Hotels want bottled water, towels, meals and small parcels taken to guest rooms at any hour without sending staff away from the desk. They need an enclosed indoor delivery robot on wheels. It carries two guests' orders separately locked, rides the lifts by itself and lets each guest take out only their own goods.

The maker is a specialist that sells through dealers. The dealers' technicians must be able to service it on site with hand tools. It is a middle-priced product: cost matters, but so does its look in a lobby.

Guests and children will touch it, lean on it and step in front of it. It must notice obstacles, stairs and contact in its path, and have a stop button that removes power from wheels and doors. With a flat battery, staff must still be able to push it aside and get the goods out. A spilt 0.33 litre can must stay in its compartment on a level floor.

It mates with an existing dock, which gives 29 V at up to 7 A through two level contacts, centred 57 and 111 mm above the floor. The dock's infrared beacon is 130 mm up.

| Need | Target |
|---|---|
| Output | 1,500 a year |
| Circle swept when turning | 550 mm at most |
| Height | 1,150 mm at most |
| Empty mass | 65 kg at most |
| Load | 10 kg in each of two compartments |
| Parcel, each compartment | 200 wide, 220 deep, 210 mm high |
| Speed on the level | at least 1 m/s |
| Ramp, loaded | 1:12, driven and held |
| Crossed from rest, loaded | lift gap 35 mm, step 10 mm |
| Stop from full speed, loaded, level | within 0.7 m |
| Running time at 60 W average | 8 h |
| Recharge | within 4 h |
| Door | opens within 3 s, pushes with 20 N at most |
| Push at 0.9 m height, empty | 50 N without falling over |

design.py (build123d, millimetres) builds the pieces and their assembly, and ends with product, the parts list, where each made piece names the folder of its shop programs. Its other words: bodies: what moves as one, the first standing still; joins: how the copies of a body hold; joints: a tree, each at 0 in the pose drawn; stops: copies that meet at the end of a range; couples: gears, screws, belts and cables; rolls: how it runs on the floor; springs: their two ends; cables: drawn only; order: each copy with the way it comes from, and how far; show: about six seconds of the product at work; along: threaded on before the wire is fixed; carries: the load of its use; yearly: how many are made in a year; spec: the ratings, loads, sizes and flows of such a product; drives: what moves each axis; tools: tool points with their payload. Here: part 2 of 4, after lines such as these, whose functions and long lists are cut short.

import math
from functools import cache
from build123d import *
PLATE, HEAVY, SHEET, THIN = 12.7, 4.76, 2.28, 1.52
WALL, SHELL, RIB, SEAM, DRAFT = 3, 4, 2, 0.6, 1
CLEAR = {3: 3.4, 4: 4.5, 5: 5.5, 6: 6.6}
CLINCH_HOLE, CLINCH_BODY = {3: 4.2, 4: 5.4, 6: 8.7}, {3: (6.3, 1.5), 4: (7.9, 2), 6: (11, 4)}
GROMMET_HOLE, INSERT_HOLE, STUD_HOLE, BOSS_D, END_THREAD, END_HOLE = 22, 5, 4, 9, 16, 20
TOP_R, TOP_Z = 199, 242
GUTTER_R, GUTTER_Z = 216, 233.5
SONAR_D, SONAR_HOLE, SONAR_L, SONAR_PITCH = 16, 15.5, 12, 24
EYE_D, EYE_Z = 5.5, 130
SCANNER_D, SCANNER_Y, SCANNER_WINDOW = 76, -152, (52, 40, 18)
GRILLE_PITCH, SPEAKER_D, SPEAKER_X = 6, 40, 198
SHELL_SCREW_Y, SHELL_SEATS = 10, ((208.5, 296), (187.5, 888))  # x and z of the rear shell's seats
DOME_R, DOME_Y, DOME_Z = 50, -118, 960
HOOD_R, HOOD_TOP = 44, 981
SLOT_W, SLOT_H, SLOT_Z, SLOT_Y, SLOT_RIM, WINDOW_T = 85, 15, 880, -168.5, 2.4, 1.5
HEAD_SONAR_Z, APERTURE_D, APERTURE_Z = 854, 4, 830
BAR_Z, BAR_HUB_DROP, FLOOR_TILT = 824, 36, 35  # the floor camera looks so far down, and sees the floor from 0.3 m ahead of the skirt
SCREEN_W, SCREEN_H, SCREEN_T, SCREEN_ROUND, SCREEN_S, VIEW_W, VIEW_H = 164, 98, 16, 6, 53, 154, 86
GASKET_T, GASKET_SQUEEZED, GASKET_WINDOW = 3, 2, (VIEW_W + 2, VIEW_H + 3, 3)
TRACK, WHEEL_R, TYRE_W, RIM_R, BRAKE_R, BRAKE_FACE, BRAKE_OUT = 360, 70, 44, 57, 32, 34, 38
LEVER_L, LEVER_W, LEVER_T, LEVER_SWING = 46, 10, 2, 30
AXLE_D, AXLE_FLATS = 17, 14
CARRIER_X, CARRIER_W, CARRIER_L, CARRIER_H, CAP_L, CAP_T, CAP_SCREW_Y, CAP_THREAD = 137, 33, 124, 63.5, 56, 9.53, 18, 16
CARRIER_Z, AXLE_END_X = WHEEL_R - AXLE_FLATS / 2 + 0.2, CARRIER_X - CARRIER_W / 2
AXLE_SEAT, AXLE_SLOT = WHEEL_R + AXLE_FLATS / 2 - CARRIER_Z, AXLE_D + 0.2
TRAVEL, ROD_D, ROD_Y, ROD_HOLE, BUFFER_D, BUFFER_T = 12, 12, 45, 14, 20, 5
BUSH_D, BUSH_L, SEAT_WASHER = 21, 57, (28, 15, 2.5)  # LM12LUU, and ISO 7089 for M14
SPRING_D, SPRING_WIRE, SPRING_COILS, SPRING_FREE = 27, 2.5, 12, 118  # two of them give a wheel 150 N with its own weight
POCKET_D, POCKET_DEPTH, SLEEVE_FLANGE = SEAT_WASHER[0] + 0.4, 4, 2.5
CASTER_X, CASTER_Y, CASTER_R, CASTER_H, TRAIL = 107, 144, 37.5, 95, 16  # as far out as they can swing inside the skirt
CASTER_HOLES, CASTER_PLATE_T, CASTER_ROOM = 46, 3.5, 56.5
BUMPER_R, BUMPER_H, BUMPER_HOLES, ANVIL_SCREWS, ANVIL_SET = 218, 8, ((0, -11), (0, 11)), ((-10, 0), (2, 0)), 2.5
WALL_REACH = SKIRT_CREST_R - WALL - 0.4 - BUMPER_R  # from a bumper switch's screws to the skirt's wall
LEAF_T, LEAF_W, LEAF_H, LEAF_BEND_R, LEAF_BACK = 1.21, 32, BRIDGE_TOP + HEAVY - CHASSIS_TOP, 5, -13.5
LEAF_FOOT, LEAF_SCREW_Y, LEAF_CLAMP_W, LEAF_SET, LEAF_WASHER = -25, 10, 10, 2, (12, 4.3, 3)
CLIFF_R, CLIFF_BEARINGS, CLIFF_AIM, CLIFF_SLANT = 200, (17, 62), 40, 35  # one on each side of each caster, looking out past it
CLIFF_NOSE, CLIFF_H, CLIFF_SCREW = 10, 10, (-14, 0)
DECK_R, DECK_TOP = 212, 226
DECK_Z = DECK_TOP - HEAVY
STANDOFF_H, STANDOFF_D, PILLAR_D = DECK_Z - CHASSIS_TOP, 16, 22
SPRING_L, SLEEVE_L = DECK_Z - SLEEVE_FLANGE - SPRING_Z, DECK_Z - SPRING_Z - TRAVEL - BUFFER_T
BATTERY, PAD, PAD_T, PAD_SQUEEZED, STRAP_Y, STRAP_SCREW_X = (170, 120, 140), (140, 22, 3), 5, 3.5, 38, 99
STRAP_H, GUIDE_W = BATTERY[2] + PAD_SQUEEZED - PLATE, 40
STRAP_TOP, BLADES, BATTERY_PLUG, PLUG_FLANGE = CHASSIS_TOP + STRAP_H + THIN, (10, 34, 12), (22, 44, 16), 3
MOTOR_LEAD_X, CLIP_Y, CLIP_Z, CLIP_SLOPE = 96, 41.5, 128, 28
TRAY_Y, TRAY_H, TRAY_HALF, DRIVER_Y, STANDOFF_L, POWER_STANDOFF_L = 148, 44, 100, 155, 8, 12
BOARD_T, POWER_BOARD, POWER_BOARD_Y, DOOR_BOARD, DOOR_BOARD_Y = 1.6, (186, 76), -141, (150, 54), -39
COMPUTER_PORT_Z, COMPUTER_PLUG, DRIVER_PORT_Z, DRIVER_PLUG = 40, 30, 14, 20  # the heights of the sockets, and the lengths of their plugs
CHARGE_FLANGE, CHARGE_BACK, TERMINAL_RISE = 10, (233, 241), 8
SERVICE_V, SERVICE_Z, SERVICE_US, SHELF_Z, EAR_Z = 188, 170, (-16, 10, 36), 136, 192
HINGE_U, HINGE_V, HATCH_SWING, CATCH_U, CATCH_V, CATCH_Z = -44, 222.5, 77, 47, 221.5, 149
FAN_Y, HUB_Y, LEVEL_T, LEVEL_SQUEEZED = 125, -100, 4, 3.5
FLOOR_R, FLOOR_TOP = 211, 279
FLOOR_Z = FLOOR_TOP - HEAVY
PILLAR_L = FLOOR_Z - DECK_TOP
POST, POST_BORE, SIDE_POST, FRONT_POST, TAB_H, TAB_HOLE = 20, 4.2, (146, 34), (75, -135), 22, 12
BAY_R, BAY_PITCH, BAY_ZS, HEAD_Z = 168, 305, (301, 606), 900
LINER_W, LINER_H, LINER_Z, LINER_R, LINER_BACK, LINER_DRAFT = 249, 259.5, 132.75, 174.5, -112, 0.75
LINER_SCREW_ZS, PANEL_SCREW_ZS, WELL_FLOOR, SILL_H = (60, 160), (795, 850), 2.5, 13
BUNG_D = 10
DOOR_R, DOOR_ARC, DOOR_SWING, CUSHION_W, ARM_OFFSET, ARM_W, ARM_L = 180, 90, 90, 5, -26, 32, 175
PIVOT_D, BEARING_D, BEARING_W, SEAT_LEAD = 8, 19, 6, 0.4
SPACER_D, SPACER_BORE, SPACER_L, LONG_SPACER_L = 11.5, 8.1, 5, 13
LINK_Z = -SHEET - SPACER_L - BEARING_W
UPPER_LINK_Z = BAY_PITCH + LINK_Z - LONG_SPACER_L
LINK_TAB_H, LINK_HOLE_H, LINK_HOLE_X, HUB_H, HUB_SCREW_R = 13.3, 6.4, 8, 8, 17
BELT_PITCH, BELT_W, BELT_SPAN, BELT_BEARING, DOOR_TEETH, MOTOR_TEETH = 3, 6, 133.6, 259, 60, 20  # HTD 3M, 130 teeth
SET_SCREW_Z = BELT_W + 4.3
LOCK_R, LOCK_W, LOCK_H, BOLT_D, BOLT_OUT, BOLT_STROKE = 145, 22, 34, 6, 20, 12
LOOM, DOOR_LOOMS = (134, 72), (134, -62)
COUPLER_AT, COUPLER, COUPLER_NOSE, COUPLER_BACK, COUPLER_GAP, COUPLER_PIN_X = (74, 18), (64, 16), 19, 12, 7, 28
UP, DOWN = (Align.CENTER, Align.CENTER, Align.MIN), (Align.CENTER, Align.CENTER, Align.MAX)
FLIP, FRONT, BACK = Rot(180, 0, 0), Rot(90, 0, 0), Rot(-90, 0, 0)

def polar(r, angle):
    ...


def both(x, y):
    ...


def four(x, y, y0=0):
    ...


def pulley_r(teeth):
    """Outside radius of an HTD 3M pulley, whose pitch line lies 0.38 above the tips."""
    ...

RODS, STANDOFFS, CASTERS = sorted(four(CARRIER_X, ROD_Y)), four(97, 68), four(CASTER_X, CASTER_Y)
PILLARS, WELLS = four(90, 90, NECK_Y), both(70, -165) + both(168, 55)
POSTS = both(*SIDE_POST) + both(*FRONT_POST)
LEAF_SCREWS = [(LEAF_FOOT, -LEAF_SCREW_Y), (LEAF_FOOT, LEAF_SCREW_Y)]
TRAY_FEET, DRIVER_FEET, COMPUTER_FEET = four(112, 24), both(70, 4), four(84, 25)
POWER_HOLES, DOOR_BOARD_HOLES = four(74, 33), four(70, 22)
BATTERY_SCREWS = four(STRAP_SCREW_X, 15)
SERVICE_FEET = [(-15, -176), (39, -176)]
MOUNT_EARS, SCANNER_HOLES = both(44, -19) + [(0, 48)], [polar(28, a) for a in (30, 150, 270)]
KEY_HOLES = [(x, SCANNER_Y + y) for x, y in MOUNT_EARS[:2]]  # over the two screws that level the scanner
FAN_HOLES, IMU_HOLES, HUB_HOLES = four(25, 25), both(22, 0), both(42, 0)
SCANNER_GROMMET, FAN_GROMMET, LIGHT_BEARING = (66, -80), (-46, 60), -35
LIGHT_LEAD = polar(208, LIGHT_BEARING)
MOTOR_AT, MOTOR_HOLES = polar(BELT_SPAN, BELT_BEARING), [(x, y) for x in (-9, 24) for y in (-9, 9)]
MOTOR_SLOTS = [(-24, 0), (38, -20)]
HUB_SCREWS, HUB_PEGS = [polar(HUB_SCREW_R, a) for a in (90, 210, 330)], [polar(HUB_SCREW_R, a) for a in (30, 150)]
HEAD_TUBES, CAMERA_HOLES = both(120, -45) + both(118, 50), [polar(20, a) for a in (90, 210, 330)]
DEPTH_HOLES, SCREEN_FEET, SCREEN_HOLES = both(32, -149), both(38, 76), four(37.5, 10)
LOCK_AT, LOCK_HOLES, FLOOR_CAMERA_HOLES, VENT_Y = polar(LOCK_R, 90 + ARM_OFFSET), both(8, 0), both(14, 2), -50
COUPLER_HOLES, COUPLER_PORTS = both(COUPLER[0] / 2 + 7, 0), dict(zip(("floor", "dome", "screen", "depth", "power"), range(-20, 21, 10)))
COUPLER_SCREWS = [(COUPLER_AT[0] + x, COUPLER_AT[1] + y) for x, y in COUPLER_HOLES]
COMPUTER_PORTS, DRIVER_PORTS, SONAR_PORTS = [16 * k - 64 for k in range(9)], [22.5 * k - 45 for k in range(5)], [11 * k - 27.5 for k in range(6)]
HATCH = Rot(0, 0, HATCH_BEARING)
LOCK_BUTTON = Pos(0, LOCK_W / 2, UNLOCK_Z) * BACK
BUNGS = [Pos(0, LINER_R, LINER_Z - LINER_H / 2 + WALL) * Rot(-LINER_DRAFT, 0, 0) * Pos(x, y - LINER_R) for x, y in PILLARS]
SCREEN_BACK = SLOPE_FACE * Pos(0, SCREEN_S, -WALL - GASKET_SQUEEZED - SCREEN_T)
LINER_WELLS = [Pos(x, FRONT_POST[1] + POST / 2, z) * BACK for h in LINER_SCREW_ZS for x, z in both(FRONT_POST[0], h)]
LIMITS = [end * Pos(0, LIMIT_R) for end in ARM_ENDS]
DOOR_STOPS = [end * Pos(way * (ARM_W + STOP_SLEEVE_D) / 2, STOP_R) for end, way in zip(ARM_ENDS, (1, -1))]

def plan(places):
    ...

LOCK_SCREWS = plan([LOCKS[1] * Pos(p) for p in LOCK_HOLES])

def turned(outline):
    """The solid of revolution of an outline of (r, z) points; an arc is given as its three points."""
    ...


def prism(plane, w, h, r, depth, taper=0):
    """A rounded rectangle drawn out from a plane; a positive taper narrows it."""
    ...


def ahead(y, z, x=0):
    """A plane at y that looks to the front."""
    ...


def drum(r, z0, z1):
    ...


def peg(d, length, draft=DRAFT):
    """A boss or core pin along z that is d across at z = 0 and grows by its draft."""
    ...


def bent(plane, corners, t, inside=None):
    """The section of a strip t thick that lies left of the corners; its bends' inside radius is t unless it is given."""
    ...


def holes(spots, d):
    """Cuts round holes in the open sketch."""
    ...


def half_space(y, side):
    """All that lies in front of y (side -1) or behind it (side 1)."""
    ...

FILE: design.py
def make_bumper_leaf():
    """Carries a bumper switch ahead or astern, where a push dents the skirt and leaves its corners standing. It springs back once the switch bottoms"""
    top = LEAF_H - LEAF_T
    with BuildPart() as leaf:
        extrude(bent(Plane.XZ, [(LEAF_FOOT - LEAF_CLAMP_W / 2, 0), (LEAF_BACK, 0), (LEAF_BACK, top), (7, top)], LEAF_T, LEAF_BEND_R), amount=LEAF_W / 2, both=True)
        upright = leaf.edges().filter_by(Axis.Z).group_by(Axis.X)
        fillet(upright[0] + upright[-1], 2)
        with BuildSketch():
            for places, d in ((LEAF_SCREWS, CLEAR[4]), (BUMPER_HOLES, CLEAR[3])):
                with Locations(*places):
                    Circle(d / 2)
        extrude(amount=LEAF_H, mode=Mode.SUBTRACT)
    return leaf.part


def make_leaf_clamp():
    """Holds a leaf's foot on the chassis plate, whose wide holes let the switch be set to the wall from below"""
    with BuildPart() as clamp:
        with BuildSketch():
            with Locations((LEAF_FOOT, 0)):
                RectangleRounded(LEAF_CLAMP_W, LEAF_W, 2)
            holes(LEAF_SCREWS, 4)
        extrude(amount=HEAVY)
    return clamp.part


def make_wheel_carrier():
    """Slides upright on two rods, so that neither drive nor brake changes the wheel's load. It takes the hub motor's axle by its flats, and serves either side; z = 0 is its underside."""
    with BuildPart() as carrier:
        Box(CARRIER_W, CARRIER_L, CARRIER_H, align=UP)
        Box(CARRIER_W, AXLE_SLOT, AXLE_SEAT, align=UP, mode=Mode.SUBTRACT)
        with Locations((0, -CAP_SCREW_Y), (0, CAP_SCREW_Y)):
            Cylinder(6 / 2, CAP_THREAD, align=UP, mode=Mode.SUBTRACT)
            Cylinder(5 / 2, CAP_THREAD + 4, align=UP, mode=Mode.SUBTRACT)
        # Each linear bush stands on its bore's floor, under the spring's washer
        with Locations((0, -ROD_Y, CARRIER_H), (0, ROD_Y, CARRIER_H)):
            for d, depth in ((POCKET_D, POCKET_DEPTH), (BUSH_D, POCKET_DEPTH + BUSH_L), (ROD_HOLE, CARRIER_H)):
                Cylinder(d / 2, depth, align=DOWN, mode=Mode.SUBTRACT)
        chamfer([e for e in carrier.edges().filter_by(GeomType.CIRCLE) if abs(e.radius - BUSH_D / 2) < 0.01 and e.arc_center.Z > CARRIER_H / 2], 0.5)
    return carrier.part


def make_axle_cap():
    with BuildPart() as cap:
        with BuildSketch():
            RectangleRounded(CARRIER_W - 3, CAP_L, 3)
            holes([(0, -CAP_SCREW_Y), (0, CAP_SCREW_Y)], CLEAR[6])
        extrude(amount=CAP_T)
    return cap.part


def tapped_bar(d, length):
    """A round bar with an M6 hole in each end."""
    with BuildPart() as bar:
        Cylinder(d / 2, length, align=UP)
        chamfer(bar.edges().filter_by(GeomType.CIRCLE), 0.5)
        with Locations(Pos(), Pos(0, 0, length) * FLIP):
            Cylinder(6 / 2, END_THREAD, align=UP, mode=Mode.SUBTRACT)
            Cylinder(5 / 2, END_HOLE, align=UP, mode=Mode.SUBTRACT)
    return bar.part


def make_guide_rod():
    return tapped_bar(ROD_D, STANDOFF_H)


def make_deck_standoff():
    return tapped_bar(STANDOFF_D, STANDOFF_H)


def make_neck_pillar():
    return tapped_bar(PILLAR_D, PILLAR_L)


def tube(d, bore, length):
    with BuildPart() as ring:
        with BuildSketch():
            Circle(d / 2)
            Circle(bore / 2, mode=Mode.SUBTRACT)
        extrude(amount=length)
    return ring.part


def make_spring_guide():
    """The spring sits in its cupped flange and holds it up against the deck; its tip backs the upper buffer."""
    cup, rim, bore = SPRING_D / 2 + 0.3, SLEEVE_FLANGE + 2, ROD_D / 2 + 0.25
    return turned([(bore + 0.8, 0), (cup + 1.8, 0), (cup + 1.6, rim), (cup + 0.2, rim), (cup, SLEEVE_FLANGE), (bore + 3.5, SLEEVE_FLANGE), (bore + 2.5, SLEEVE_L), (bore, SLEEVE_L)])


def make_wheel_spring():
    return tube(SPRING_D, SPRING_D - 2 * SPRING_WIRE, SPRING_L)


def make_battery_tray():
    """Closes the chassis plate from below, and presses the battery up onto its plug and against the straps' pads."""
    with BuildPart() as tray:
        with BuildSketch() as outline:
            Rectangle(BATTERY[0] + 14, BATTERY[1] + 12)
            Rectangle(2 * STRAP_SCREW_X + 20, 52)
            fillet(outline.vertices(), 5)
            holes(BATTERY_SCREWS, CLEAR[5])
        extrude(amount=SHEET)
    return tray.part


def make_battery_strap():
    """Its legs guide the battery at the sides, and its tongue at the front or back."""
    half, high, end, back = BATTERY[0] / 2 + 0.5, STRAP_H, STRAP_SCREW_X + 9, BATTERY[1] / 2 + 0.5 - STRAP_Y
    with BuildPart() as strap:
        extrude(bent(Plane.XZ, [(-end, 0), (-half, 0), (-half, high), (half, high), (half, 0), (end, 0)], THIN), amount=12, both=True)
        extrude(bent(Plane.YZ, [(0, high), (back, high), (back, 1 - PLATE)], THIN), amount=GUIDE_W / 2, both=True)
        with Locations(*both(STRAP_SCREW_X, 0)):
            Cylinder(CLEAR[5] / 2, THIN, align=UP, mode=Mode.SUBTRACT)
        with Locations((0, 0, high)):
            Cylinder(STUD_HOLE / 2, THIN, align=UP, mode=Mode.SUBTRACT)
    return strap.part


def make_battery_pad():
    with BuildPart() as pad:
        with BuildSketch():
            RectangleRounded(*PAD)
        extrude(amount=PAD_T)
    return pad.part


def make_electronics_tray():
    end = TRAY_FEET[-1][0] + 9
    with BuildPart() as tray:
        extrude(bent(Plane.XZ, [(-end, 0), (-TRAY_HALF, 0), (-TRAY_HALF, TRAY_H), (TRAY_HALF, TRAY_H), (TRAY_HALF, 0), (end, 0)], SHEET), amount=38, both=True)
        with BuildSketch():
            for spots, d in ((TRAY_FEET, CLEAR[4]), (COMPUTER_FEET, CLINCH_HOLE[4])):
                with Locations(*spots):
                    Circle(d / 2)
            with GridLocations(18, 1, 7, 1):
                SlotOverall(48, 8, rotation=90)
        extrude(amount=TRAY_H + SHEET, mode=Mode.SUBTRACT)
    return tray.part


def make_base_deck():
    with BuildPart() as deck:
        with BuildSketch():
            Circle(DECK_R)
            holes(RODS + STANDOFFS + PILLARS, CLEAR[6])
            holes([SCANNER_GROMMET, FAN_GROMMET], GROMMET_HOLE)
            with Locations(COUPLER_AT):
                RectangleRounded(COUPLER[0] + 4, COUPLER[1] + 4, 4, mode=Mode.SUBTRACT)
            holes([(0, FAN_Y)], 56)
            SlotCenterPoint(polar(DECK_R, LIGHT_BEARING), LIGHT_LEAD, 14, mode=Mode.SUBTRACT)
            holes(plan([HATCH * Pos(p) for p in SERVICE_FEET]), CLEAR[4])
            holes(WELLS + [(x, SCANNER_Y + y) for x, y in MOUNT_EARS] + [(x, FAN_Y + y) for x, y in FAN_HOLES], 4)
            holes(IMU_HOLES + COUPLER_SCREWS + [(x, HUB_Y + y) for x, y in HUB_HOLES], 3)
        extrude(amount=HEAVY)
    return deck.part


def make_scanner_mount():
    """Three screws press it onto rubber washers; the front two set the scanner level."""
    with BuildPart() as mount:
        with BuildSketch() as outline:
            Circle(SCANNER_D / 2 - 2)
            for ear in MOUNT_EARS:
                SlotCenterPoint((0.5 * ear[0], 0.5 * ear[1]), ear, 16)
            holes(MOUNT_EARS, CLEAR[4])
            holes(SCANNER_HOLES, CLEAR[3])
        extrude(amount=SHEET)
    return mount.part


def make_service_bracket():
    """Hangs under the deck behind the hatch, with the breaker, two sockets, the hatch's hinge ears and its catch. Drawn as if it faced the front."""
    back, face, left, right = -SERVICE_V, -SERVICE_V - SHEET, HINGE_U - 4, CATCH_U + 7
    root = SHELF_Z + 2 * SHEET
    side = lambda u: Plane.YZ.offset(u)
    with BuildPart() as bracket:
        with BuildSketch(Plane.XZ.offset(SERVICE_V)):
            Polygon((left, root), (right, root), (right, DECK_Z - 10), (left + 18, DECK_Z - 10), (left + 18, EAR_Z - 10), (left, EAR_Z - 10), align=None)
            holes([(u, SERVICE_Z) for u in SERVICE_US], 16.2)
        extrude(amount=SHEET)
        extrude(bent(side(left + 18), [(back, DECK_Z - 15), (back, DECK_Z - SHEET), (back + 20, DECK_Z - SHEET)], SHEET), amount=right - left - 18)
        extrude(bent(side(left), [(-HINGE_V - 4, SHELF_Z + SHEET), (face, SHELF_Z + SHEET), (face, root + 5)][::-1], SHEET), amount=12)
        extrude(bent(side(left), [(-HINGE_V - 4, EAR_Z), (face, EAR_Z), (face, EAR_Z - 15)], SHEET), amount=12)
        extrude(bent(side(right - 14), [(-CATCH_V, CATCH_Z + 6), (-CATCH_V, SHELF_Z), (back, SHELF_Z), (back, root + 5)], SHEET), amount=14)
        fillet([e for e in bracket.edges().filter_by(Axis.Z) if abs(e.center().Y + HINGE_V + 4) < 0.01], 3.9)
        with Locations((HINGE_U, -HINGE_V, SHELF_Z)):
            Cylinder(3.2 / 2, EAR_Z + SHEET - SHELF_Z, align=UP, mode=Mode.SUBTRACT)
        with Locations(*[(u, v, DECK_Z) for u, v in SERVICE_FEET]):
            Cylinder(CLINCH_HOLE[4] / 2, SHEET, align=DOWN, mode=Mode.SUBTRACT)
    return bracket.part


def board(size, spots):
    with BuildPart() as card:
        with BuildSketch():
            Rectangle(*size)
            holes(spots, 3.2)
        extrude(amount=BOARD_T)
    return card.part


def make_power_board():
    return board(POWER_BOARD, POWER_HOLES)


def make_door_board():
    return board(DOOR_BOARD, DOOR_BOARD_HOLES)


# ---- Upper frame

def tab(place, width, t, high, d, at):
    """A tab whose outer face is the x = 0 of place, bent up from a plate that lies on its z = 0, with a hole d at that height."""
    with BuildPart() as lug:
        extrude(bent(Plane.XZ, [(-4 * t, 0), (0, 0), (0, high)], t), amount=width / 2, both=True)
        with Locations(Pos(0, 0, at) * Rot(0, 90, 0)):
            Cylinder(d / 2, 3 * t, mode=Mode.SUBTRACT)
    return lug.part.moved(place)


def tab_notch(place, width, t):
    """Cuts the room for such a tab and its bend reliefs in the open sketch."""
    with Locations(place * Pos(30 - 3 * t, 0)):
        RectangleRounded(60, width + 2.5 * t, 0.6 * t, mode=Mode.SUBTRACT)


POST_FACES = [Pos(x - math.copysign(POST / 2, x), y) * Rot(0, 0, 180 * (x < 0)) for x, y in POSTS[:2]] + [Pos(x, y + POST / 2) * Rot(0, 0, -90) for x, y in POSTS[2:]]
SEAM_FACES = [[Pos(way * x, SHELL_SCREW_Y) * Rot(0, 0, 180 * (way < 0)) for way in (-1, 1)] for x, z in SHELL_SEATS]
POST_L = HEAD_Z - SHEET - FLOOR_TOP
POST_SCREW_ZS = [z + TAB_HOLE for z in BAY_ZS] + [HEAD_Z - SHEET - TAB_HOLE]


def make_floor_plate():
    screw_z = SHELL_SEATS[0][1] - FLOOR_Z
    with BuildPart() as plate:
        with BuildSketch():
            Circle(FLOOR_R)
            for face in SEAM_FACES[0]:
                tab_notch(face, 18, HEAVY)
            holes(PILLARS, CLEAR[6])
            holes(POSTS, CLEAR[5])
            holes([LOOM], GROMMET_HOLE)
            holes(KEY_HOLES, 8)
            holes([(0, 0)], 18)
            holes([LOCK_AT], BOLT_D + 0.5)
            holes(LOCK_SCREWS + COUPLER_SCREWS, CLEAR[3])
            # The vents lie under the bay's deck, far from its mouth and from the fan
            with Locations((0, VENT_Y)):
                with GridLocations(14, 1, 7, 1):
                    SlotOverall(60, 6, rotation=90, mode=Mode.SUBTRACT)
        extrude(amount=HEAVY)
        add([tab(face, 18, HEAVY, screw_z + 7, 4, screw_z) for face in SEAM_FACES[0]])
    return plate.part


def post_section():
    """Outline of a 20 x 20 profile with two slots of 6; screws and bosses bear on its two solid faces."""
    half = [(8.5, -10), (10, -8.5), (10, -3.1), (8.2, -3.1), (8.2, -5.5), (6.6, -5.5), (3.9, -2.8), (3.9, 2.8), (6.6, 5.5), (8.2, 5.5), (8.2, 3.1), (10, 3.1), (10, 8.5), (8.5, 10)]
    return half + [(-x, -y) for x, y in half]


def post(cross_holes):
    with BuildPart() as bar:
        with BuildSketch():
            Polygon(*post_section(), align=None)
            holes([(0, 0)], POST_BORE)
        extrude(amount=POST_L)
        Cylinder(5 / 2, END_THREAD, align=UP, mode=Mode.SUBTRACT)
        for z, d in cross_holes:
            with Locations(Pos(0, 0, z - FLOOR_TOP) * FRONT):
                Cylinder(d / 2, POST, mode=Mode.SUBTRACT)
    return bar.part


SIDE_POST_HOLES = [(z, 5) for z in POST_SCREW_ZS]
FRONT_POST_HOLES = SIDE_POST_HOLES + [(BAR_Z, 5)] + [(z, CLEAR[4]) for z in [deck + h for deck in BAY_ZS for h in LINER_SCREW_ZS] + list(PANEL_SCREW_ZS)]


def make_side_post():
    return post(SIDE_POST_HOLES)


def make_front_post():
    return post(FRONT_POST_HOLES)

def make_bay_deck():
    """Carries a bay and its door's pivot and drive; z = 0 is its top."""
    with BuildPart() as deck:
        with BuildSketch(Plane.XY.offset(-SHEET)):
            Circle(BAY_R)
            for face in POST_FACES:
                tab_notch(face, POST, SHEET)
            holes([(0, 0)], CLINCH_HOLE[6])
            holes([LOOM, *both(*DOOR_LOOMS)], GROMMET_HOLE)
            # The motor's pulley and screws pass through this window
            with Locations(Pos(MOTOR_AT) * Pos(7.5, 0)):
                RectangleRounded(43, 30, 5, mode=Mode.SUBTRACT)
            holes([(MOTOR_AT[0] + x, MOTOR_AT[1] + y) for x, y in MOTOR_SLOTS], CLINCH_HOLE[4])
            holes(plan(DOOR_STOPS), CLEAR[4])
            holes(plan(LIMITS), CLINCH_HOLE[3])
            holes(PILLARS, 9)  # a key passes to the pillars' screws, which stay captive under the deck
        extrude(amount=SHEET)
        add([tab(Pos(0, 0, -SHEET) * face, POST, SHEET, TAB_H + SHEET, CLEAR[5], TAB_HOLE + SHEET) for face in POST_FACES])
    return deck.part


def make_motor_plate():
    """Carries a door's gearmotor, and slides in two slots to tension the belt."""
    with BuildPart() as plate:
        with BuildSketch():
            with Locations((7, -6)):
                RectangleRounded(78, 46, 7)
            holes([(0, 0)], 16)
            holes(MOTOR_HOLES, CLEAR[3])
            with Locations(*MOTOR_SLOTS):
                SlotOverall(8.5, CLEAR[4], rotation=90, mode=Mode.SUBTRACT)
        extrude(amount=SHEET)
    return plate.part


def make_head_deck():
    """Closes the frame and carries the head; z = 0 is its top."""
    ear_x, screw_z = SHELL_SEATS[1][0], HEAD_Z - SHELL_SEATS[1][1]
    with BuildPart() as deck:
        with BuildSketch(Plane.XY.offset(-SHEET)):
            Circle(BAY_R)
            with Locations((0, -BAY_R)):
                Rectangle(130, 20, mode=Mode.SUBTRACT)
            for face in POST_FACES:
                tab_notch(face, POST, SHEET)
            with Locations((0, SHELL_SCREW_Y)):
                Rectangle(2 * ear_x - 16, 16)
            holes([(0, 0)], CLINCH_HOLE[6])
            holes([LOOM, *both(*DOOR_LOOMS)], GROMMET_HOLE)
            holes(HEAD_TUBES, CLINCH_HOLE[4])
            holes(SCREEN_FEET, CLEAR[4])
            holes([LOCK_AT], BOLT_D + 0.5)
            holes(LOCK_SCREWS + DEPTH_HOLES + [(x, DOME_Y + y) for x, y in CAMERA_HOLES], CLEAR[3])
            holes([(x, DOOR_BOARD_Y + y) for x, y in DOOR_BOARD_HOLES], CLINCH_HOLE[3])
        extrude(amount=SHEET)
        add([tab(face * FLIP, POST, SHEET, TAB_H + SHEET, CLEAR[5], TAB_HOLE + SHEET) for face in POST_FACES])
        add([tab(face * FLIP, 16, SHEET, screw_z + 7, CLINCH_HOLE[4], screw_z) for face in SEAM_FACES[1]])
    return deck.part


def make_sensor_bar():
    """Spans the front posts, with the floor camera on its face and the head's sonar hub on its back."""
    with BuildPart() as bar:
        with BuildSketch() as outline:
            Rectangle(2 * FRONT_POST[0] + POST, POST)
            Rectangle(100, BAR_HUB_DROP + 10, align=(Align.CENTER, Align.MAX))
            fillet(outline.vertices(), 4)
            holes(both(FRONT_POST[0], 0), CLEAR[5])
            holes(FLOOR_CAMERA_HOLES, CLEAR[3])
            holes([(x, y - BAR_HUB_DROP) for x, y in HUB_HOLES], 3)
        extrude(amount=SHEET)
    return bar.part


def make_screen_bracket():
    top, foot = (SCREEN_BACK * Pos(0, -20)).position, SCREEN_FEET[0][1]
    knee = (SCREEN_BACK * Pos(0, 24)).position
    with BuildPart() as bracket:
        extrude(bent(Plane.YZ, [(foot + 9, SHEET), (knee.Y, SHEET), (knee.Y, knee.Z - HEAD_Z), (top.Y, top.Z - HEAD_Z)], SHEET), amount=48, both=True)
        with Locations(*SCREEN_FEET):
            Cylinder(CLINCH_HOLE[4] / 2, SHEET, align=UP, mode=Mode.SUBTRACT)
        with Locations(*[Pos(0, 0, -HEAD_Z) * SCREEN_BACK * Pos(p) for p in SCREEN_HOLES]):
            Cylinder(CLEAR[3] / 2, SHEET, align=DOWN, mode=Mode.SUBTRACT)
    return bracket.part


# ---- Bays and doors; z = 0 is the top of the bay's deck

def liner_form(inset=0):
    return prism(ahead(LINER_R, LINER_Z), LINER_W - 2 * inset, LINER_H - 2 * inset, 20 - inset, LINER_R - LINER_BACK - inset, LINER_DRAFT)


def moulded_liner():
    with BuildPart() as liner:
        add(liner_form())
        fillet(liner.faces().sort_by(Axis.Y)[0].edges(), 7)
        with BuildPart(mode=Mode.SUBTRACT) as room:
            add(liner_form(WALL))
            fillet(room.faces().sort_by(Axis.Y)[0].edges(), 7 - WALL)
        # The mouth follows the door
        add(drum(LINER_R - 0.5, -10, BAY_PITCH).rotate(Axis.Z, -90), mode=Mode.INTERSECT)
        # Four screws in wells clamp it, and the front shell, to the posts
        with Locations(*LINER_WELLS):
            add(peg(13, LINER_BACK - FRONT_POST[1] - POST / 2 + 1))
            add(peg(8.5, 20).moved(Pos(0, 0, WELL_FLOOR)), mode=Mode.SUBTRACT)
            Cylinder(CLEAR[4] / 2, WELL_FLOOR, align=UP, mode=Mode.SUBTRACT)
        # The sprue is cut off level with the wells
        with Locations(Pos(0, FRONT_POST[1] + POST / 2, LINER_Z) * BACK):
            add(peg(4.5, LINER_BACK - FRONT_POST[1] - POST / 2 + 1))
    return liner.part


def make_bay_liner():
    """Under four bungs in the lower bay's floor a key reaches the pillars' screws, and the whole body lifts off the base."""
    with BuildPart() as liner:
        add(moulded_liner())
        with Locations(*BUNGS):
            Cylinder(BUNG_D / 2, 3 * WALL, mode=Mode.SUBTRACT)
    return liner.part


SILL_R, SILL_TOP = LINER_R - 0.5, LINER_Z - LINER_H / 2 + WALL + SILL_H


def make_bay_sill():
    """Bonded tight across the liner's mouth, it keeps goods off the door and holds half a litre of spilt drink."""
    with BuildPart() as sill:
        add(liner_form(WALL))
        add(drum(SILL_R, 0, SILL_TOP).rotate(Axis.Z, -90), mode=Mode.INTERSECT)
        add([drum(SILL_R - WALL, 0, SILL_TOP).rotate(Axis.Z, -90), half_space(0, -1)], mode=Mode.SUBTRACT)
        split(bisect_by=Plane(Pos(0, 100, SILL_TOP) * Rot(-DRAFT, 0, 0)), keep=Keep.BOTTOM)
    return sill.part


DOOR_Z0, DOOR_Z1 = LINK_Z - SHEET - 2.6, UPPER_LINK_Z + SHEET + 2.6
DOOR_START = 90 - ARM_OFFSET - DOOR_ARC / 2
DOOR_SCREWS = [Pos(x, DOOR_R - 0.7, z) * BACK * Rot(0, 0, 90) for h in (LINK_Z + LINK_HOLE_H, UPPER_LINK_Z - LINK_HOLE_H) for x, z in both(LINK_HOLE_X, h)]


def door_screw_seats():
    return [place * turned([(0, -6), (CLEAR[4] / 2, -6), (CLEAR[4] / 2, -2.25), (4.6, 0.1), (4.7, 2), (0, 2)]) for place in DOOR_SCREWS]


def make_door():
    """Its links point along +y, near the closing edge, so that they stay clear of the side post."""
    inner, rib = DOOR_R - WALL, DOOR_R - WALL - 6
    with BuildPart() as door:
        with BuildSketch(Plane(Rot(0, 0, DOOR_START) * FRONT)):
            Polygon((DOOR_R, DOOR_Z0), (DOOR_R, DOOR_Z1), (rib, DOOR_Z1 - 0.5), (rib, DOOR_Z1 - 1.9), (inner, DOOR_Z1 - 2.3),
                    (inner, DOOR_Z0 + 2.3), (rib, DOOR_Z0 + 1.9), (rib, DOOR_Z0 + 0.5), align=None)
        revolve(axis=Axis.Z, revolution_arc=DOOR_ARC)
        with Locations(*[Pos(p.position.X, ARM_L, p.position.Z) * BACK for p in DOOR_SCREWS]):
            add(peg(10, 3, 5))
        add(door_screw_seats(), mode=Mode.SUBTRACT)
    return door.part


def make_door_cushion():
    """The soft closing edge, which meets a finger first; it seals nothing."""
    with BuildPart() as cushion:
        Box(WALL, CUSHION_W, DOOR_Z1 - DOOR_Z0, align=UP)
    return cushion.part


def make_door_link():
    """z = 0 is the face that the pulley or hub lies on."""
    with BuildPart() as link:
        with BuildSketch(Plane.XY.offset(-SHEET)) as outline:
            Circle(24)
            Rectangle(ARM_W, ARM_L - 10, align=(Align.CENTER, Align.MIN))
            fillet([v for v in outline.vertices() if 0 < v.Y < 24 and abs(abs(v.X) - ARM_W / 2) < 0.01], 20)
            holes([(0, 0)], 15.5)
            holes(HUB_SCREWS + HUB_PEGS, 3.2)
            holes([(0, LOCK_R)], BOLT_D + 1)
        extrude(amount=SHEET)
        extrude(bent(Plane.YZ, [(ARM_L - 15, -SHEET), (ARM_L, -SHEET), (ARM_L, LINK_TAB_H)], SHEET), amount=ARM_W / 2, both=True)
        with Locations(*[Pos(x, ARM_L, z) * FRONT for x, z in both(LINK_HOLE_X, LINK_HOLE_H)]):
            Cylinder(CLINCH_HOLE[4] / 2, SHEET, align=UP, mode=Mode.SUBTRACT)
    return link.part


def toothed(teeth):
    """The section of an HTD 3M pulley."""
    with BuildSketch() as section:
        Circle(pulley_r(teeth))
        with PolarLocations(pulley_r(teeth) - 0.3, teeth):
            Circle(0.92, mode=Mode.SUBTRACT)
            Polygon((0, -0.92), (1, -1.25), (1, 1.25), (0, 0.92), align=None, mode=Mode.SUBTRACT)
    return section.sketch


def bearing_hub(rim, room, seat, draft=0):
    """A cup that shuts a bearing in against the link, which three screws and two pegs hold. The seat is moulded small and bored."""
    with BuildPart() as hub:
        extrude(rim, amount=HUB_H, taper=draft)
        with BuildPart(mode=Mode.SUBTRACT):
            Cone(room, room - 0.15, BEARING_W, align=UP)
            add(peg(BEARING_D + 4, BEARING_W, 1.5), mode=Mode.SUBTRACT)
            with Locations(*HUB_SCREWS):
                add(peg(6.4, BEARING_W, 1.5), mode=Mode.SUBTRACT)
            with Locations(*HUB_PEGS):
                add(peg(3, BEARING_W, 1.5), mode=Mode.SUBTRACT)
        Cylinder(seat / 2, BEARING_W, align=UP, mode=Mode.SUBTRACT)
        Cone(seat / 2 + SEAT_LEAD, seat / 2, SEAT_LEAD, align=UP, mode=Mode.SUBTRACT)
        Cylinder(8, HUB_H, align=UP, mode=Mode.SUBTRACT)
        with Locations(*HUB_SCREWS):
            Cylinder(2.3 / 2, HUB_H, align=UP, mode=Mode.SUBTRACT)
        with Locations(*HUB_PEGS):
            Cone(1.4, 1.5, 2, align=DOWN)
    return hub.part


def make_door_pulley(seat=BEARING_D):
    return bearing_hub(toothed(DOOR_TEETH), pulley_r(DOOR_TEETH) - 3.2, seat)


def make_door_hub(seat=BEARING_D):
    with BuildSketch() as rim:
        Circle(24)
    return bearing_hub(rim.sketch, 22, seat, DRAFT)


def spacer(length):
    with BuildPart() as ring:
        add(tube(SPACER_D, SPACER_BORE, length))
        chamfer([e for e in ring.edges().filter_by(GeomType.CIRCLE) if e.radius > 5], 0.3)
    return ring.part


def make_pivot_spacer():
    return spacer(SPACER_L)


def make_long_spacer():
    return spacer(LONG_SPACER_L)


# ---- Bought units

def pins(spots, d, z0, z1):
    """Drills the open part from z0 to z1."""
    with Locations(*[(x, y, z0) for x, y in spots]):
        Cylinder(d / 2, z1 - z0, align=UP, mode=Mode.SUBTRACT)


def sockets(places, w, h):
    """Keyed sockets that look along the z of their places."""
    with BuildPart() as socket:
        Box(w, h, 4, align=UP)
        with BuildSketch(Plane.XY.offset(1)):
            Rectangle(w - 2, h - 2)
            with Locations((0, h / 2)):
                Rectangle(2, 3)
        extrude(amount=3, mode=Mode.SUBTRACT)
    return [place * socket.part for place in places]


def plugs(places, w, h, length):
    """Sockets with their plugs in."""
    with BuildPart() as plug:
        Box(w, h, 4, align=UP)
        add(prism(Plane.XY, w - 1, h - 1, 2, 4 + length))
    return [place * plug.part for place in places]


def make_hub_stator():
    """Axle and wound core of the 5.5 inch hub motor; z is the axle, outward, and the flats look along y."""
    inboard = AXLE_END_X - TRACK / 2
    with BuildPart() as stator:
        add(turned([(0, inboard), (AXLE_D / 2 - 0.5, inboard), (AXLE_D / 2, inboard + 0.5), (AXLE_D / 2, -11), (11, -11), (11, -2), (27.5, -2), (27.5, -11), (30, -14.5), (41, -14.5), (43, -11), (45.5, -11),
                    (45.5, 11), (43, 11), (41, 14.5), (23, 14.5), (20, 10), (11, 10), (11, 11), (AXLE_D / 2, 11), (AXLE_D / 2, BRAKE_FACE),
                    (5, BRAKE_FACE), (5, BRAKE_FACE + LEVER_T + 0.2), (8, BRAKE_FACE + LEVER_T + 0.2), (8, BRAKE_OUT), (0, BRAKE_OUT)]))
        with PolarLocations(43, 24):
            Box(6, 1.6, 30, mode=Mode.SUBTRACT)
        with Locations(*[(0, way * (AXLE_FLATS / 2 + 2), inboard) for way in (-1, 1)]):
            Box(AXLE_D, 4, CARRIER_W + 3, align=UP, mode=Mode.SUBTRACT)
        pins([(0, 0)], 8, inboard, -4)
    return stator.part


def make_hub_rotor():
    """Rim, twenty magnets and the two gasketed covers with their bearing seats; the outer one's spigot drives the brake's disc."""
    with BuildPart() as rotor:
        add(turned([(9, 25), (14, 25), (14, 19), (RIM_R, 19), (RIM_R, -19), (26, -19), (22, -21), (9, -21), (9, -18),
                    (15, -18), (15, -11), (19, -11), (19, -16), (49, -16), (49, 16), (19, 16), (19, 11), (15, 11), (15, 18), (9, 18)]))
        with PolarLocations(47.8, 20):
            Box(3, 12, 20)
        with Locations((0, 0, 19), (0, 0, -19)):
            with PolarLocations(53, 6):
                Cylinder(2.5, 2)
    return rotor.part


def make_hub_bearing():
    return tube(30, AXLE_D + 0.06, 7)


LEVER_ENDS = [Rot(0, 0, way * LEVER_SWING / 2) for way in (-1, 1)]


def make_hub_brake():
    """Fast on the axle's outer end; its springs clamp the disc until its coil is fed or its lever is thrown. Two pegs stop the lever."""
    with BuildPart() as brake:
        add(turned([(14.3, 20), (BRAKE_R, 20), (BRAKE_R, BRAKE_FACE - 1), (BRAKE_R - 1, BRAKE_FACE), (AXLE_D / 2, BRAKE_FACE), (AXLE_D / 2, 25.2), (14.3, 25.2)]))
        with Locations(*[end * Pos(way * (LEVER_W / 2 + 2), 7 - BRAKE_R, BRAKE_FACE) for end, way in zip(LEVER_ENDS, (-1, 1))]):
            Cylinder(2, LEVER_T + 1, align=UP)
    return brake.part


def make_brake_lever():
    """The hand release: its cam holds the brake off without current. Its tip hangs under the skirt's edge, where a finger throws it."""
    with BuildPart() as lever:
        with BuildSketch():
            Circle(12)
            with Locations((0, -LEVER_L / 2)):
                SlotOverall(LEVER_L, LEVER_W, rotation=90)
            holes([(0, 0)], 10.1)
        extrude(amount=LEVER_T)
    return lever.part


def make_hub_encoder():
    with BuildPart() as encoder:
        add(tube(54, 22, 1.6))
        with PolarLocations(22, 3, angular_range=60):
            Box(4, 4, 3.5, align=UP)
    return encoder.part


def make_tyre():
    half = TYRE_W / 2
    with BuildPart() as tyre:
        add(turned([(RIM_R, -19), (RIM_R + 2, -half), (WHEEL_R - 3, -half), (WHEEL_R, 5 - half), (WHEEL_R, half - 5), (WHEEL_R - 3, half), (RIM_R + 2, half), (RIM_R, 19)]))
        with Locations((0, 0, -8), (0, 0, 6)):
            add(tube(2 * WHEEL_R + 2, 2 * WHEEL_R - 3, 2), mode=Mode.SUBTRACT)
    return tyre.part


def make_caster_plate():
    """z = 0 is the face that is bolted on."""
    with BuildPart() as plate:
        with BuildSketch():
            RectangleRounded(60, 60, 6)
            holes(four(CASTER_HOLES / 2, CASTER_HOLES / 2), CLEAR[5])
        extrude(amount=-CASTER_PLATE_T)
        Cylinder(22, 8, align=DOWN)
        Cylinder(5, 13, align=DOWN)
        with Locations((0, 0, -13)):
            Cylinder(8, 2, align=DOWN)
    return plate.part


def make_caster_fork():
    axle = CASTER_R - CASTER_H
    with BuildPart() as fork:
        with BuildSketch(Plane.YZ):
            with Locations((TRAIL, axle)):
                Circle(9)
            Polygon((-15, -12), (-15, -16), (TRAIL - 7, axle - 5.5), (TRAIL + 9, axle), (15, -12), align=None)
        extrude(amount=15.5, both=True)
        with Locations((0, 0, -12.9)):
            Box(26, 90, 60, align=DOWN, mode=Mode.SUBTRACT)
        with Locations((0, 0, -8.05)):
            Cylinder(22, 4.85, align=DOWN)
        pins([(0, 0)], 10.1, -14, -8)
        with Locations(Pos(0, TRAIL, axle) * Rot(0, 90, 0)):
            Cylinder(4, 35)
    return fork.part


def make_caster_wheel():
    with BuildPart() as wheel:
        add(turned([(4.03, -12.8), (10, -12.8), (12, -9), (28, -9), (30, -12), (CASTER_R - 2.5, -12), (CASTER_R, -8),
                    (CASTER_R, 8), (CASTER_R - 2.5, 12), (30, 12), (28, 9), (12, 9), (10, 12.8), (4.03, 12.8)]))
    return wheel.part


def make_linear_bush():
    r, bore = BUSH_D / 2 - 0.01, ROD_D / 2 + 0.02
    return turned([(bore, 0), (r - 0.5, 0), (r, 0.5), (r, BUSH_L - 0.5), (r - 0.5, BUSH_L), (bore, BUSH_L)])


def make_bumper_switch():
    """Lies on z = 0; its roller looks along +x, just clear of the skirt's wall."""
    with BuildPart() as switch:
        Box(16, 28, BUMPER_H, align=UP)
        with Locations((0, 0, BUMPER_H / 2)):
            Box(WALL_REACH - 2.4, 3, 4, align=(Align.MIN, Align.CENTER, Align.CENTER))
        with Locations((WALL_REACH - 2.4, 0, BUMPER_H / 2)):
            Cylinder(2.4, 5)
        pins(BUMPER_HOLES, 3.2, 0, BUMPER_H)
    return switch.part


def make_cliff_sensor():
    """Lies on z = 0; its nose passes the chassis plate, and looks down and out along +x."""
    with BuildPart() as sensor:
        with Locations((-6, 0, 0)):
            Box(26, 12, CLIFF_H, align=UP)
        Cylinder(CLIFF_NOSE / 2 - 0.15, PLATE + 3, align=DOWN)
        split(bisect_by=Plane(Pos(2, 0, -PLATE - 1) * Rot(0, -CLIFF_SLANT, 0)))
        pins([CLIFF_SCREW], CLEAR[4], 0, CLIFF_H)
        add(sockets([Pos(0, 0, CLIFF_H)], 12, 8))
    return sensor.part


def make_battery():
    with BuildPart() as pack:
        Box(*BATTERY, align=UP)
        fillet(pack.edges().filter_by(Axis.Z), 6)
        fillet(pack.faces().filter_by(Axis.Z).edges(), 3)
        # The socket for the plug's blades, with a wide mouth
        w, d, h = BLADES
        top = Plane(Pos(0, 0, BATTERY[2]) * FLIP)
        add([prism(top, w + 0.6, d + 0.6, 2.3, h + 2), prism(top, w + 4, d + 4, 4, 2, 45)], mode=Mode.SUBTRACT)
        # A handle sunk in its underside
        add(prism(Plane.XY, 90, 56, 8, 24), mode=Mode.SUBTRACT)
        Box(90, 12, 7, align=UP)
    return pack.part


def make_battery_plug():
    """Its flange lies across both straps on z = 0, and the pack slides up onto its blades, which fit either way round. No lead hangs on the pack."""
    (w, d, h), gap = BATTERY_PLUG, THIN + PAD_SQUEEZED
    with BuildPart() as plug:
        add(prism(Plane.XY, w, 2 * STRAP_Y + 16, 4, PLUG_FLANGE))
        add(prism(Plane.XY, w, d, 3, h))
        add(prism(Plane(FLIP), *BLADES[:2], 2, gap + BLADES[2]))
        chamfer(plug.faces().sort_by(Axis.Z)[0].edges(), 1)
        pins([(0, -STRAP_Y), (0, STRAP_Y)], CLEAR[4], 0, PLUG_FLANGE)
    return plug.part


def make_loom_socket():
    """The base's half of the drawer connector. Its flange lies on the deck at z = 0, and two pins draw its floating insert into line."""
    w, d = COUPLER
    with BuildPart() as socket:
        add(prism(Plane.XY, w + 22, d + 8, 3, PLUG_FLANGE))
        add(prism(Plane.XY.offset(-COUPLER_BACK), w, d, 3, COUPLER_BACK + COUPLER_NOSE))
        chamfer(socket.faces().sort_by(Axis.Z)[-1].edges(), 1)
        with Locations(*[(x, y, COUPLER_NOSE) for x, y in both(COUPLER_PIN_X, 2)]):
            add(turned([(0, 0), (2.5, 0), (2.5, 8), (0.5, 13), (0, 13)]))
        pins(COUPLER_HOLES, CLEAR[3], 0, PLUG_FLANGE)
    return socket.part


def make_loom_plug():
    """The body's half, which hangs from the floor plate at z = 0 and mates as the body is set on its pillars."""
    (w, d), mouth, floor = COUPLER, COUPLER_GAP - PILLAR_L, COUPLER_NOSE + 1 - PILLAR_L
    with BuildPart() as plug:
        add(prism(Plane(FLIP), w + 22, d + 8, 3, 7))
        add(prism(Plane(FLIP), w + 5, d + 5, 5, -mouth))
        add(prism(Plane.XY.offset(mouth), w + 0.4, d + 0.4, 3.2, floor - mouth), mode=Mode.SUBTRACT)
        pins(both(COUPLER_PIN_X, 2), 5.2, floor, floor + 14)
        pins(COUPLER_HOLES, 3, -7, 0)
    return plug.part


def flanged_case(size, feet, screw, fins=0):
    """An electronics case with a flange at each end."""
    w, d, h = size
    with BuildPart() as case:
        with BuildSketch():
            RectangleRounded(2 * feet[-1][0] + 12, d, 3)
            holes(feet, CLEAR[screw])
        extrude(amount=2)
        Box(w, d, h, align=UP)
        if fins:
            with Locations((0, 0, h)):
                with GridLocations(w / (fins + 1), 1, fins, 1):
                    Box(4, d, 6, align=DOWN, mode=Mode.SUBTRACT)
    return case.part


def make_servo_driver():
    with BuildPart() as driver:
        add(flanged_case((126, 76, 31), DRIVER_FEET, 4, 12))
        add(plugs([Pos(x, -38, DRIVER_PORT_Z) * FRONT for x in DRIVER_PORTS], 20, 10, DRIVER_PLUG))
    return driver.part


def make_computer():
    with BuildPart() as computer:
        add(flanged_case((152, 76, 52), COMPUTER_FEET, 4, 15))
        add(plugs([Pos(x, -38, COMPUTER_PORT_Z) * FRONT for x in COMPUTER_PORTS], 14, 9, COMPUTER_PLUG))
    return computer.part


def make_sonar_hub():
    with BuildPart() as hub:
        add(flanged_case((72, 40, 16), HUB_HOLES, 3))
        add(sockets([Pos(x, 20, 10) * BACK for x in SONAR_PORTS], 9, 6))
        add(sockets([Pos(0, -20, 10) * FRONT], 12, 7))
    return hub.part


def make_inertial_unit():
    with BuildPart() as unit:
        add(flanged_case((36, 32, 12), IMU_HOLES, 3))
        add(sockets([Pos(0, 16, 7) * BACK], 10, 6))
    return unit.part


def make_fan():
    with BuildPart() as fan:
        with BuildSketch():
            RectangleRounded(60, 60, 4)
            holes(FAN_HOLES, CLEAR[4])
            holes([(0, 0)], 57)
            Circle(13)
            with PolarLocations(20, 7):
                Rectangle(19, 2, rotation=20)
        extrude(amount=15)
    return fan.part


def make_scanner():
    r = SCANNER_D / 2
    with BuildPart() as scanner:
        add(turned([(0, 0), (r, 0), (r, 15), (r - 1.5, 16), (r - 1.5, 18), (r, 19), (r, 38), (r - 3, 41), (0, 41)]))
        # The tapered optic stands in a window between two cheeks
        with Locations((0, -r, 19.5)):
            Box(*SCANNER_WINDOW, align=UP, mode=Mode.SUBTRACT)
        with Locations((0, 18 - r, 19.5)):
            Cone(11, 16, SCANNER_WINDOW[2], align=UP)
        pins(SCANNER_HOLES, 3, 0, 6)
    return scanner.part


def make_sonar():
    """A sealed transducer in its rubber sleeve, whose barb catches behind the wall; z = 0 is its face."""
    r = SONAR_D / 2
    return turned([(0, -SONAR_L), (r - 0.6, -SONAR_L), (r + 0.4, -5), (r, -5), (r, 0.2), (r - 0.5, 0.6), (r - 1.6, 0.6), (r - 2.2, -0.4), (2, -0.4), (1.6, 0), (0, 0)])


def make_dock_sensor():
    r = EYE_D / 2 - 0.02
    return turned([(0, -10), (r, -10), (r, -0.3), (r - 0.3, 0), (0, 0)])


def make_led_strip():
    return tube(2 * GUTTER_R - 5, 2 * TOP_R + 7, 2)


def make_weld_stud():
    """M4 x 12 with its weld at z = 0."""
    return turned([(0, 0), (2, 0), (2, -11.6), (1.6, -12), (0, -12)])


def make_flag_terminal():
    """A ring for M4 with its barrel square to it."""
    with BuildPart() as terminal:
        with BuildSketch():
            Circle(4.2)
            Rectangle(4.4, TERMINAL_RISE, align=(Align.CENTER, Align.MAX))
            holes([(0, 0)], 4.3)
        extrude(amount=0.8)
        with Locations((0, -TERMINAL_RISE)):
            Cylinder(2.3, 10, align=UP)
    return terminal.part


def make_cable_clip():
    """Sticks to x = 0; its ring looks along y."""
    reach = MOTOR_LEAD_X - BATTERY[0] / 2 - 0.5 - THIN
    with BuildPart() as clip:
        Box(1.5, 12, 12, align=(Align.MIN, Align.CENTER, Align.CENTER))
        with BuildSketch(Plane.XZ):
            Rectangle(reach, 5, align=(Align.MIN, Align.CENTER))
            with Locations((reach, 0)):
                Circle(4.3)
            holes([(reach, 0)], 6.2)
        extrude(amount=3, both=True)
    return clip.part


def panel_part(d, head, length):
    """A round part for a panel hole d, whose face is z = 0."""
    return turned([(0, -length), (d / 2 - 1, -length), (d / 2 - 1, -12), (d / 2, -11), (d / 2, 0), *head])


def make_push_button():
    return panel_part(16, [(9.5, 0), (9, 1.8), (6.5, 1.8), (6.5, 1.2), (6, 2.4), (0, 2.6)], 26)


def make_stop_button():
    return panel_part(22, [(13.5, 0), (13.5, 5), (9, 6), (9, 11), (14.5, 12), ((14.5, 17), (8, 19.5), (0, 20.3))], 36)


def make_breaker():
    return panel_part(16, [(10, 0), (10, 2), (7, 2), (6.5, 9), (0, 9)], 30)


def make_panel_socket():
    return panel_part(16, [(9.5, 0), (9.5, 2), (7.5, 2), (7.5, 6), (6, 6), (6, -3), (0, -3)], 22)


def hex_nut(d, flats, high):
    with BuildPart() as nut:
        with BuildSketch():
            RegularPolygon(flats / 2, 6, major_radius=False)
            holes([(0, 0)], d)
        extrude(amount=high)
    return nut.part


def make_grommet(sheet):
    """z = 0 is the sheet's top."""
    r = GROMMET_HOLE / 2
    return turned([(r - 1.5, 1.5), (r + 2.5, 1.5), (r + 2.5, 0), (r, 0), (r, -sheet), (r + 2.5, -sheet), (r + 2.5, -sheet - 1.5), (r - 1.5, -sheet - 1.5)])


def make_liner_bung():
    """z = 0 is the floor's top."""
    r = BUNG_D / 2 + 0.2
    return turned([(0, 1.5), (r + 1, 1.5), (r + 3, 0.5), (r + 3, 0), (r, 0), (r, -WALL), (r + 0.6, -WALL), (r - 0.8, -WALL - 2), (0, -WALL - 2)])


def make_gearmotor():
    """A worm gearmotor that lies on z = 0, with its output on the z axis."""
    with BuildPart() as motor:
        with Locations((8, 0, 0)):
            Box(46, 32, 26, align=UP)
        fillet(motor.edges().filter_by(Axis.Z), 3)
        with Locations(Pos(31, 0, 13.5) * Rot(0, 90, 0)):
            Cylinder(12.2, 31, align=UP)
            Cylinder(11, 41, align=UP)
        add(sockets([Pos(67, 0, 23) * Rot(0, 0, 90)], 14, 6))
        pins(MOTOR_HOLES, 3, 0, 6)
        pins([(0, 0)], 6.06, 0, 20)
    return motor.part


def make_gearmotor_shaft():
    with BuildPart() as shaft:
        add(turned([(0, 19.9), (3, 19.9), (3, -14.5), (2.5, -15), (0, -15)]))
        with Locations((3, 0, -2.5)):
            Box(1, 6, 13, align=DOWN, mode=Mode.SUBTRACT)
    return shaft.part


def make_motor_pulley():
    """z = 0 is the lower edge of the belt."""
    with BuildPart() as pulley:
        extrude(toothed(MOTOR_TEETH).moved(Pos(0, 0, -0.3)), amount=BELT_W + 0.6)
        with Locations((0, 0, -1.3), (0, 0, BELT_W + 0.3)):
            Cylinder(12, 1, align=UP)
        pins([(0, 0)], 10.04, -2, 14)
    return pulley.part


def make_slip_hub():
    """A nut and a disc spring squeeze the pulley between friction faces, so that a hand can move the door against the worm; z as for the pulley."""
    with BuildPart() as hub:
        add(turned([(0, -3), (7, -3), (10, -2.3), (10, -1.3), (5, -1.3), (5, BELT_W + 1.3), (7.5, BELT_W + 1.3), (7.5, BELT_W + 7.3), (0, BELT_W + 7.3)]))
        with BuildSketch(Plane.XY.offset(-3)):
            RegularPolygon(7, 6, major_radius=False)
        extrude(amount=-3)
        pins([(0, 0)], 6.02, -6, 14)
        with Locations(Pos(0, 0, SET_SCREW_Z) * Rot(0, 90, 0)):
            Cylinder(1.5, 8, align=UP, mode=Mode.SUBTRACT)
    return hub.part


def make_belt():
    """Drawn from its lands outward, along +x from the door's pulley."""
    with BuildPart() as belt:
        with BuildSketch():
            for grow, mode in ((1.2, Mode.ADD), (0, Mode.SUBTRACT)):
                big, small = pulley_r(DOOR_TEETH) + grow, pulley_r(MOTOR_TEETH) + grow
                lean = math.degrees(math.acos((big - small) / BELT_SPAN))
                (a, b), (c, d) = polar(big, lean), polar(small, lean)
                with BuildLine():
                    ThreePointArc((a, b), (-big, 0), (a, -b))
                    Line((a, -b), (BELT_SPAN + c, -d))
                    ThreePointArc((BELT_SPAN + c, -d), (BELT_SPAN + small, 0), (BELT_SPAN + c, d))
                    Line((BELT_SPAN + c, d), (a, b))
                make_face(mode=mode)
        extrude(amount=BELT_W)
    return belt.part


# ISO 7379, by the shoulder's diameter: thread, thread's length, head's diameter and height, key
SHOULDER_SCREWS = {8: (6, 11, 13, 5.5, 4)}


def make_shoulder_screw(d, length):
    """The head bears on z = 0."""
    size, threaded, head, high, key = SHOULDER_SCREWS[d]
    r, tip = d / 2 - 0.01, -length - threaded
    with BuildPart() as screw:
        add(turned([(0, high), (head / 2 - 0.5, high), (head / 2, high - 0.5), (head / 2, 0.3), (head / 2 - 0.8, 0), (r, 0), (r, 0.3 - length), (r - 0.3, -length),
                    (size / 2, -length), (size / 2, tip + 0.5), (size / 2 - 0.5, tip), (0, tip)]))
        with BuildSketch(Plane.XY.offset(high)):
            RegularPolygon(key / 2, 6, major_radius=False)
        extrude(amount=-0.6 * high, mode=Mode.SUBTRACT)
    return screw.part


def make_door_lock():
    """A solenoid that stands on z = 0; its spring holds the bolt out until its coil is fed or its button is pushed."""
    with BuildPart() as lock:
        add(prism(Plane.XY, LOCK_W, LOCK_W, 2, LOCK_H))
        pins([(0, 0)], BOLT_D + 0.1, 0, 7)
        pins([(0, 0)], 10.1, 7, 19 + BOLT_STROKE)
        pins(LOCK_HOLES, 3, 0, 7)
        with Locations(LOCK_BUTTON):
            Cylinder(2.05, 5, align=DOWN, mode=Mode.SUBTRACT)
    return lock.part

def make_lock_button():
    """The lock's hand release, dished for the tip of a pin; z = 0 is the lock's side."""
    return turned([(0, -5), (2, -5), (2, 6), (4.5, 8), (4.5, 10), (3.5, 10), (1, 8), (0, 8)])


def make_door_bolt():
    r = BOLT_D / 2
    return turned([(0, -BOLT_OUT), (r - 1, -BOLT_OUT), (r, 1 - BOLT_OUT), (r, 7), (5, 7), (5, 19), (0, 19)])


def make_limit_switch():
    """Hangs from z = 0 by one screw."""
    with BuildPart() as switch:
        with Locations((0, 3, 0)):
            Box(15, 31, 8, align=DOWN)
        pins([(0, 0)], CLEAR[3], -8, 0)
    return switch.part


def make_screen():
    """z = 0 is its back."""
    with BuildPart() as screen:
        add(prism(Plane.XY.offset(SCREEN_T - 6), SCREEN_W, SCREEN_H, SCREEN_ROUND, 6))
        add(prism(Plane.XY, 130, 70, 5, SCREEN_T - 6))
        pins(SCREEN_HOLES, 3, 0, 6)
        add(sockets([Pos(way * 65, 0, 5) * Rot(0, way * 90, 0) * Rot(0, 0, 90) for way in (-1, 1)], 56, 7))
    return screen.part


def make_screen_gasket():
    with BuildPart() as gasket:
        with BuildSketch():
            RectangleRounded(SCREEN_W, SCREEN_H, SCREEN_ROUND)
            RectangleRounded(*GASKET_WINDOW, mode=Mode.SUBTRACT)
        extrude(amount=GASKET_T)
    return gasket.part


def make_dome_camera():
    """Stands on z = 0, with its lens to the front."""
    centre, r = DOME_Z - HEAD_Z - 7, 38.5
    with BuildPart() as camera:
        add(turned([(0, 0), (34, 0), (34, centre - 18.1), ((34, centre - 18), (r, centre), (0, centre + r))]))
        # A hood stands round the back of the ball
        with BuildPart():
            with Locations((0, 0, DOME_Z - HEAD_Z)):
                Sphere(HOOD_R, rotation=(0, 0, -90))
            with Locations((0, -4, HOOD_TOP - HEAD_Z)):
                Box(3 * HOOD_R, 2 * HOOD_R, HOOD_R, align=(Align.CENTER, Align.MIN, Align.MAX), mode=Mode.INTERSECT)
        with Locations(Pos(0, -r + 5, centre + 3) * FRONT):
            Cone(13, 17, 6, align=UP, mode=Mode.SUBTRACT)
            Cylinder(7, 2, align=UP)
        pins(CAMERA_HOLES, 3, 0, 6)
        add(sockets([Pos(33, 0, 9) * Rot(0, 90, 0) * Rot(0, 0, 90)], 10, 7))
    return camera.part


def make_depth_camera():
    """Hangs from z = 0; y = 0 runs through its screws."""
    drop = HEAD_Z - SHEET - SLOT_Z
    with BuildPart() as camera:
        add(prism(ahead(9, -drop), 90, 19, 9, DEPTH_HOLES[0][1] - SLOT_Y + 6))
        Box(74, 14, drop, align=DOWN)
        with Locations(*[Pos(x, SLOT_Y - DEPTH_HOLES[0][1] + 3, -drop) * FRONT for x in (-28, -6, 12, 28)]):
            Cylinder(4, 2, mode=Mode.SUBTRACT)
        pins([(x, 0) for x, y in DEPTH_HOLES], 3, -6, 0)
        add(sockets([Pos(25, 9, -drop) * BACK], 10, 6))
    return camera.part


def make_floor_camera():
    """Its foot lies on z = 0, with y upward."""
    lens = Pos(0, APERTURE_Z - BAR_Z, 16.5) * Rot(FLOOR_TILT, 0, 0)
    low, high = [(lens * Pos(0, y)).position for y in (-6, 6)]
    with BuildPart() as camera:
        with BuildSketch(Plane.YZ):
            Polygon((-8, 0), (high.Y, 0), (high.Y, high.Z), (low.Y, low.Z), align=None)
        extrude(amount=22, both=True)
        with Locations(lens, lens * Pos(12, 0)):
            Cylinder(4, 2, mode=Mode.SUBTRACT)
        pins(FLOOR_CAMERA_HOLES, 3, 0, 6)
        add(sockets([Pos(22, 4, 6) * Rot(0, 90, 0) * Rot(0, 0, 90)], 10, 6))
    return camera.part


def make_speaker():
    """Its rim lies on z = 0."""
    r = SPEAKER_D / 2
    return turned([(0, 3), (6, 4), (r - 3, 1), (r - 2, 0), (r, 0), (r, 2.5), (11, 5), (11, 10), (0, 10)])


def make_antenna():
    return turned([(0, 0), (14, 0), (14, 6), (11, 9), (0, 9)])


def make_rubber_foot():
    return turned([(0, 0), (6, 0), (5.05, -5), (0, -5)])


# ---- Standard parts

def screw(outline, d, length, key, top, point=0.12):
    """A head's outline from the shank outward and up, on a shank that points down."""
    with BuildPart() as part:
        add(turned([(0, -length), (d / 2 - point * d, -length), (d / 2, (2 * point if point > 0.2 else point) * d - length), *outline, (0, top)]))
        with BuildSketch(Plane.XY.offset(top)):
            RegularPolygon(key / 2, 6, major_radius=False)
        extrude(amount=-0.4 * d, mode=Mode.SUBTRACT)
    return part.part


@cache
def button_screw(d, length):
    head, key, high = {3: 5.7, 4: 7.6, 5: 9.5, 6: 10.5}[d] / 2, {3: 2, 4: 2.5, 5: 3, 6: 4}[d], 0.55 * d
    return screw([(d / 2, 0), (head, 0), ((head, 0.15 * high), (0.77 * head, 0.62 * high), (0.42 * head, high))], d, length, key, high)


@cache
def sunk_screw(length):
    return screw([(2, -2.48), (4.48, 0)], 4, length, 2.5, 0)


def cap_screw(length):
    return screw([(2, 0), (3.5, 0), (3.5, 3.6), (3.1, 4)], 4, length, 3, 4)


@cache
def tapping_screw(d, length):
    return screw([(d / 2, 0), (0.95 * d, 0), (0.95 * d, 0.48 * d), (0.63 * d, 0.83 * d)], d, length, 0.6 * d, 0.83 * d, 0.4)


def set_screw():
    return screw([(1.5, 0)], 3, 5, 1.5, 0)


def insert(length):
    return turned([(2, 0), (2.5, 0), (2.5, -length), (2, -length)])


@cache
def clinch_nut(d):
    body, high = CLINCH_BODY[d]
    return turned([(d / 2, high), (body / 2, high), (body / 2, 0), (CLINCH_HOLE[d] / 2, 0), (CLINCH_HOLE[d] / 2, -0.9), (d / 2, -0.9)])


def clinch_stud(length):
    return turned([(0, 0), (STUD_HOLE / 2, 0), (STUD_HOLE / 2, length - 0.4), (STUD_HOLE / 2 - 0.4, length), (0, length)])


def make_hatch_pin():
    """Tight in the hatch's knuckle; with the hatch open it is drawn by its head, which bears on z = 0."""
    return turned([(0, 1), (2.5, 1), (2.5, 0), (1.5, 0), (1.5, -7.5), (1, -8), (0, -8)])
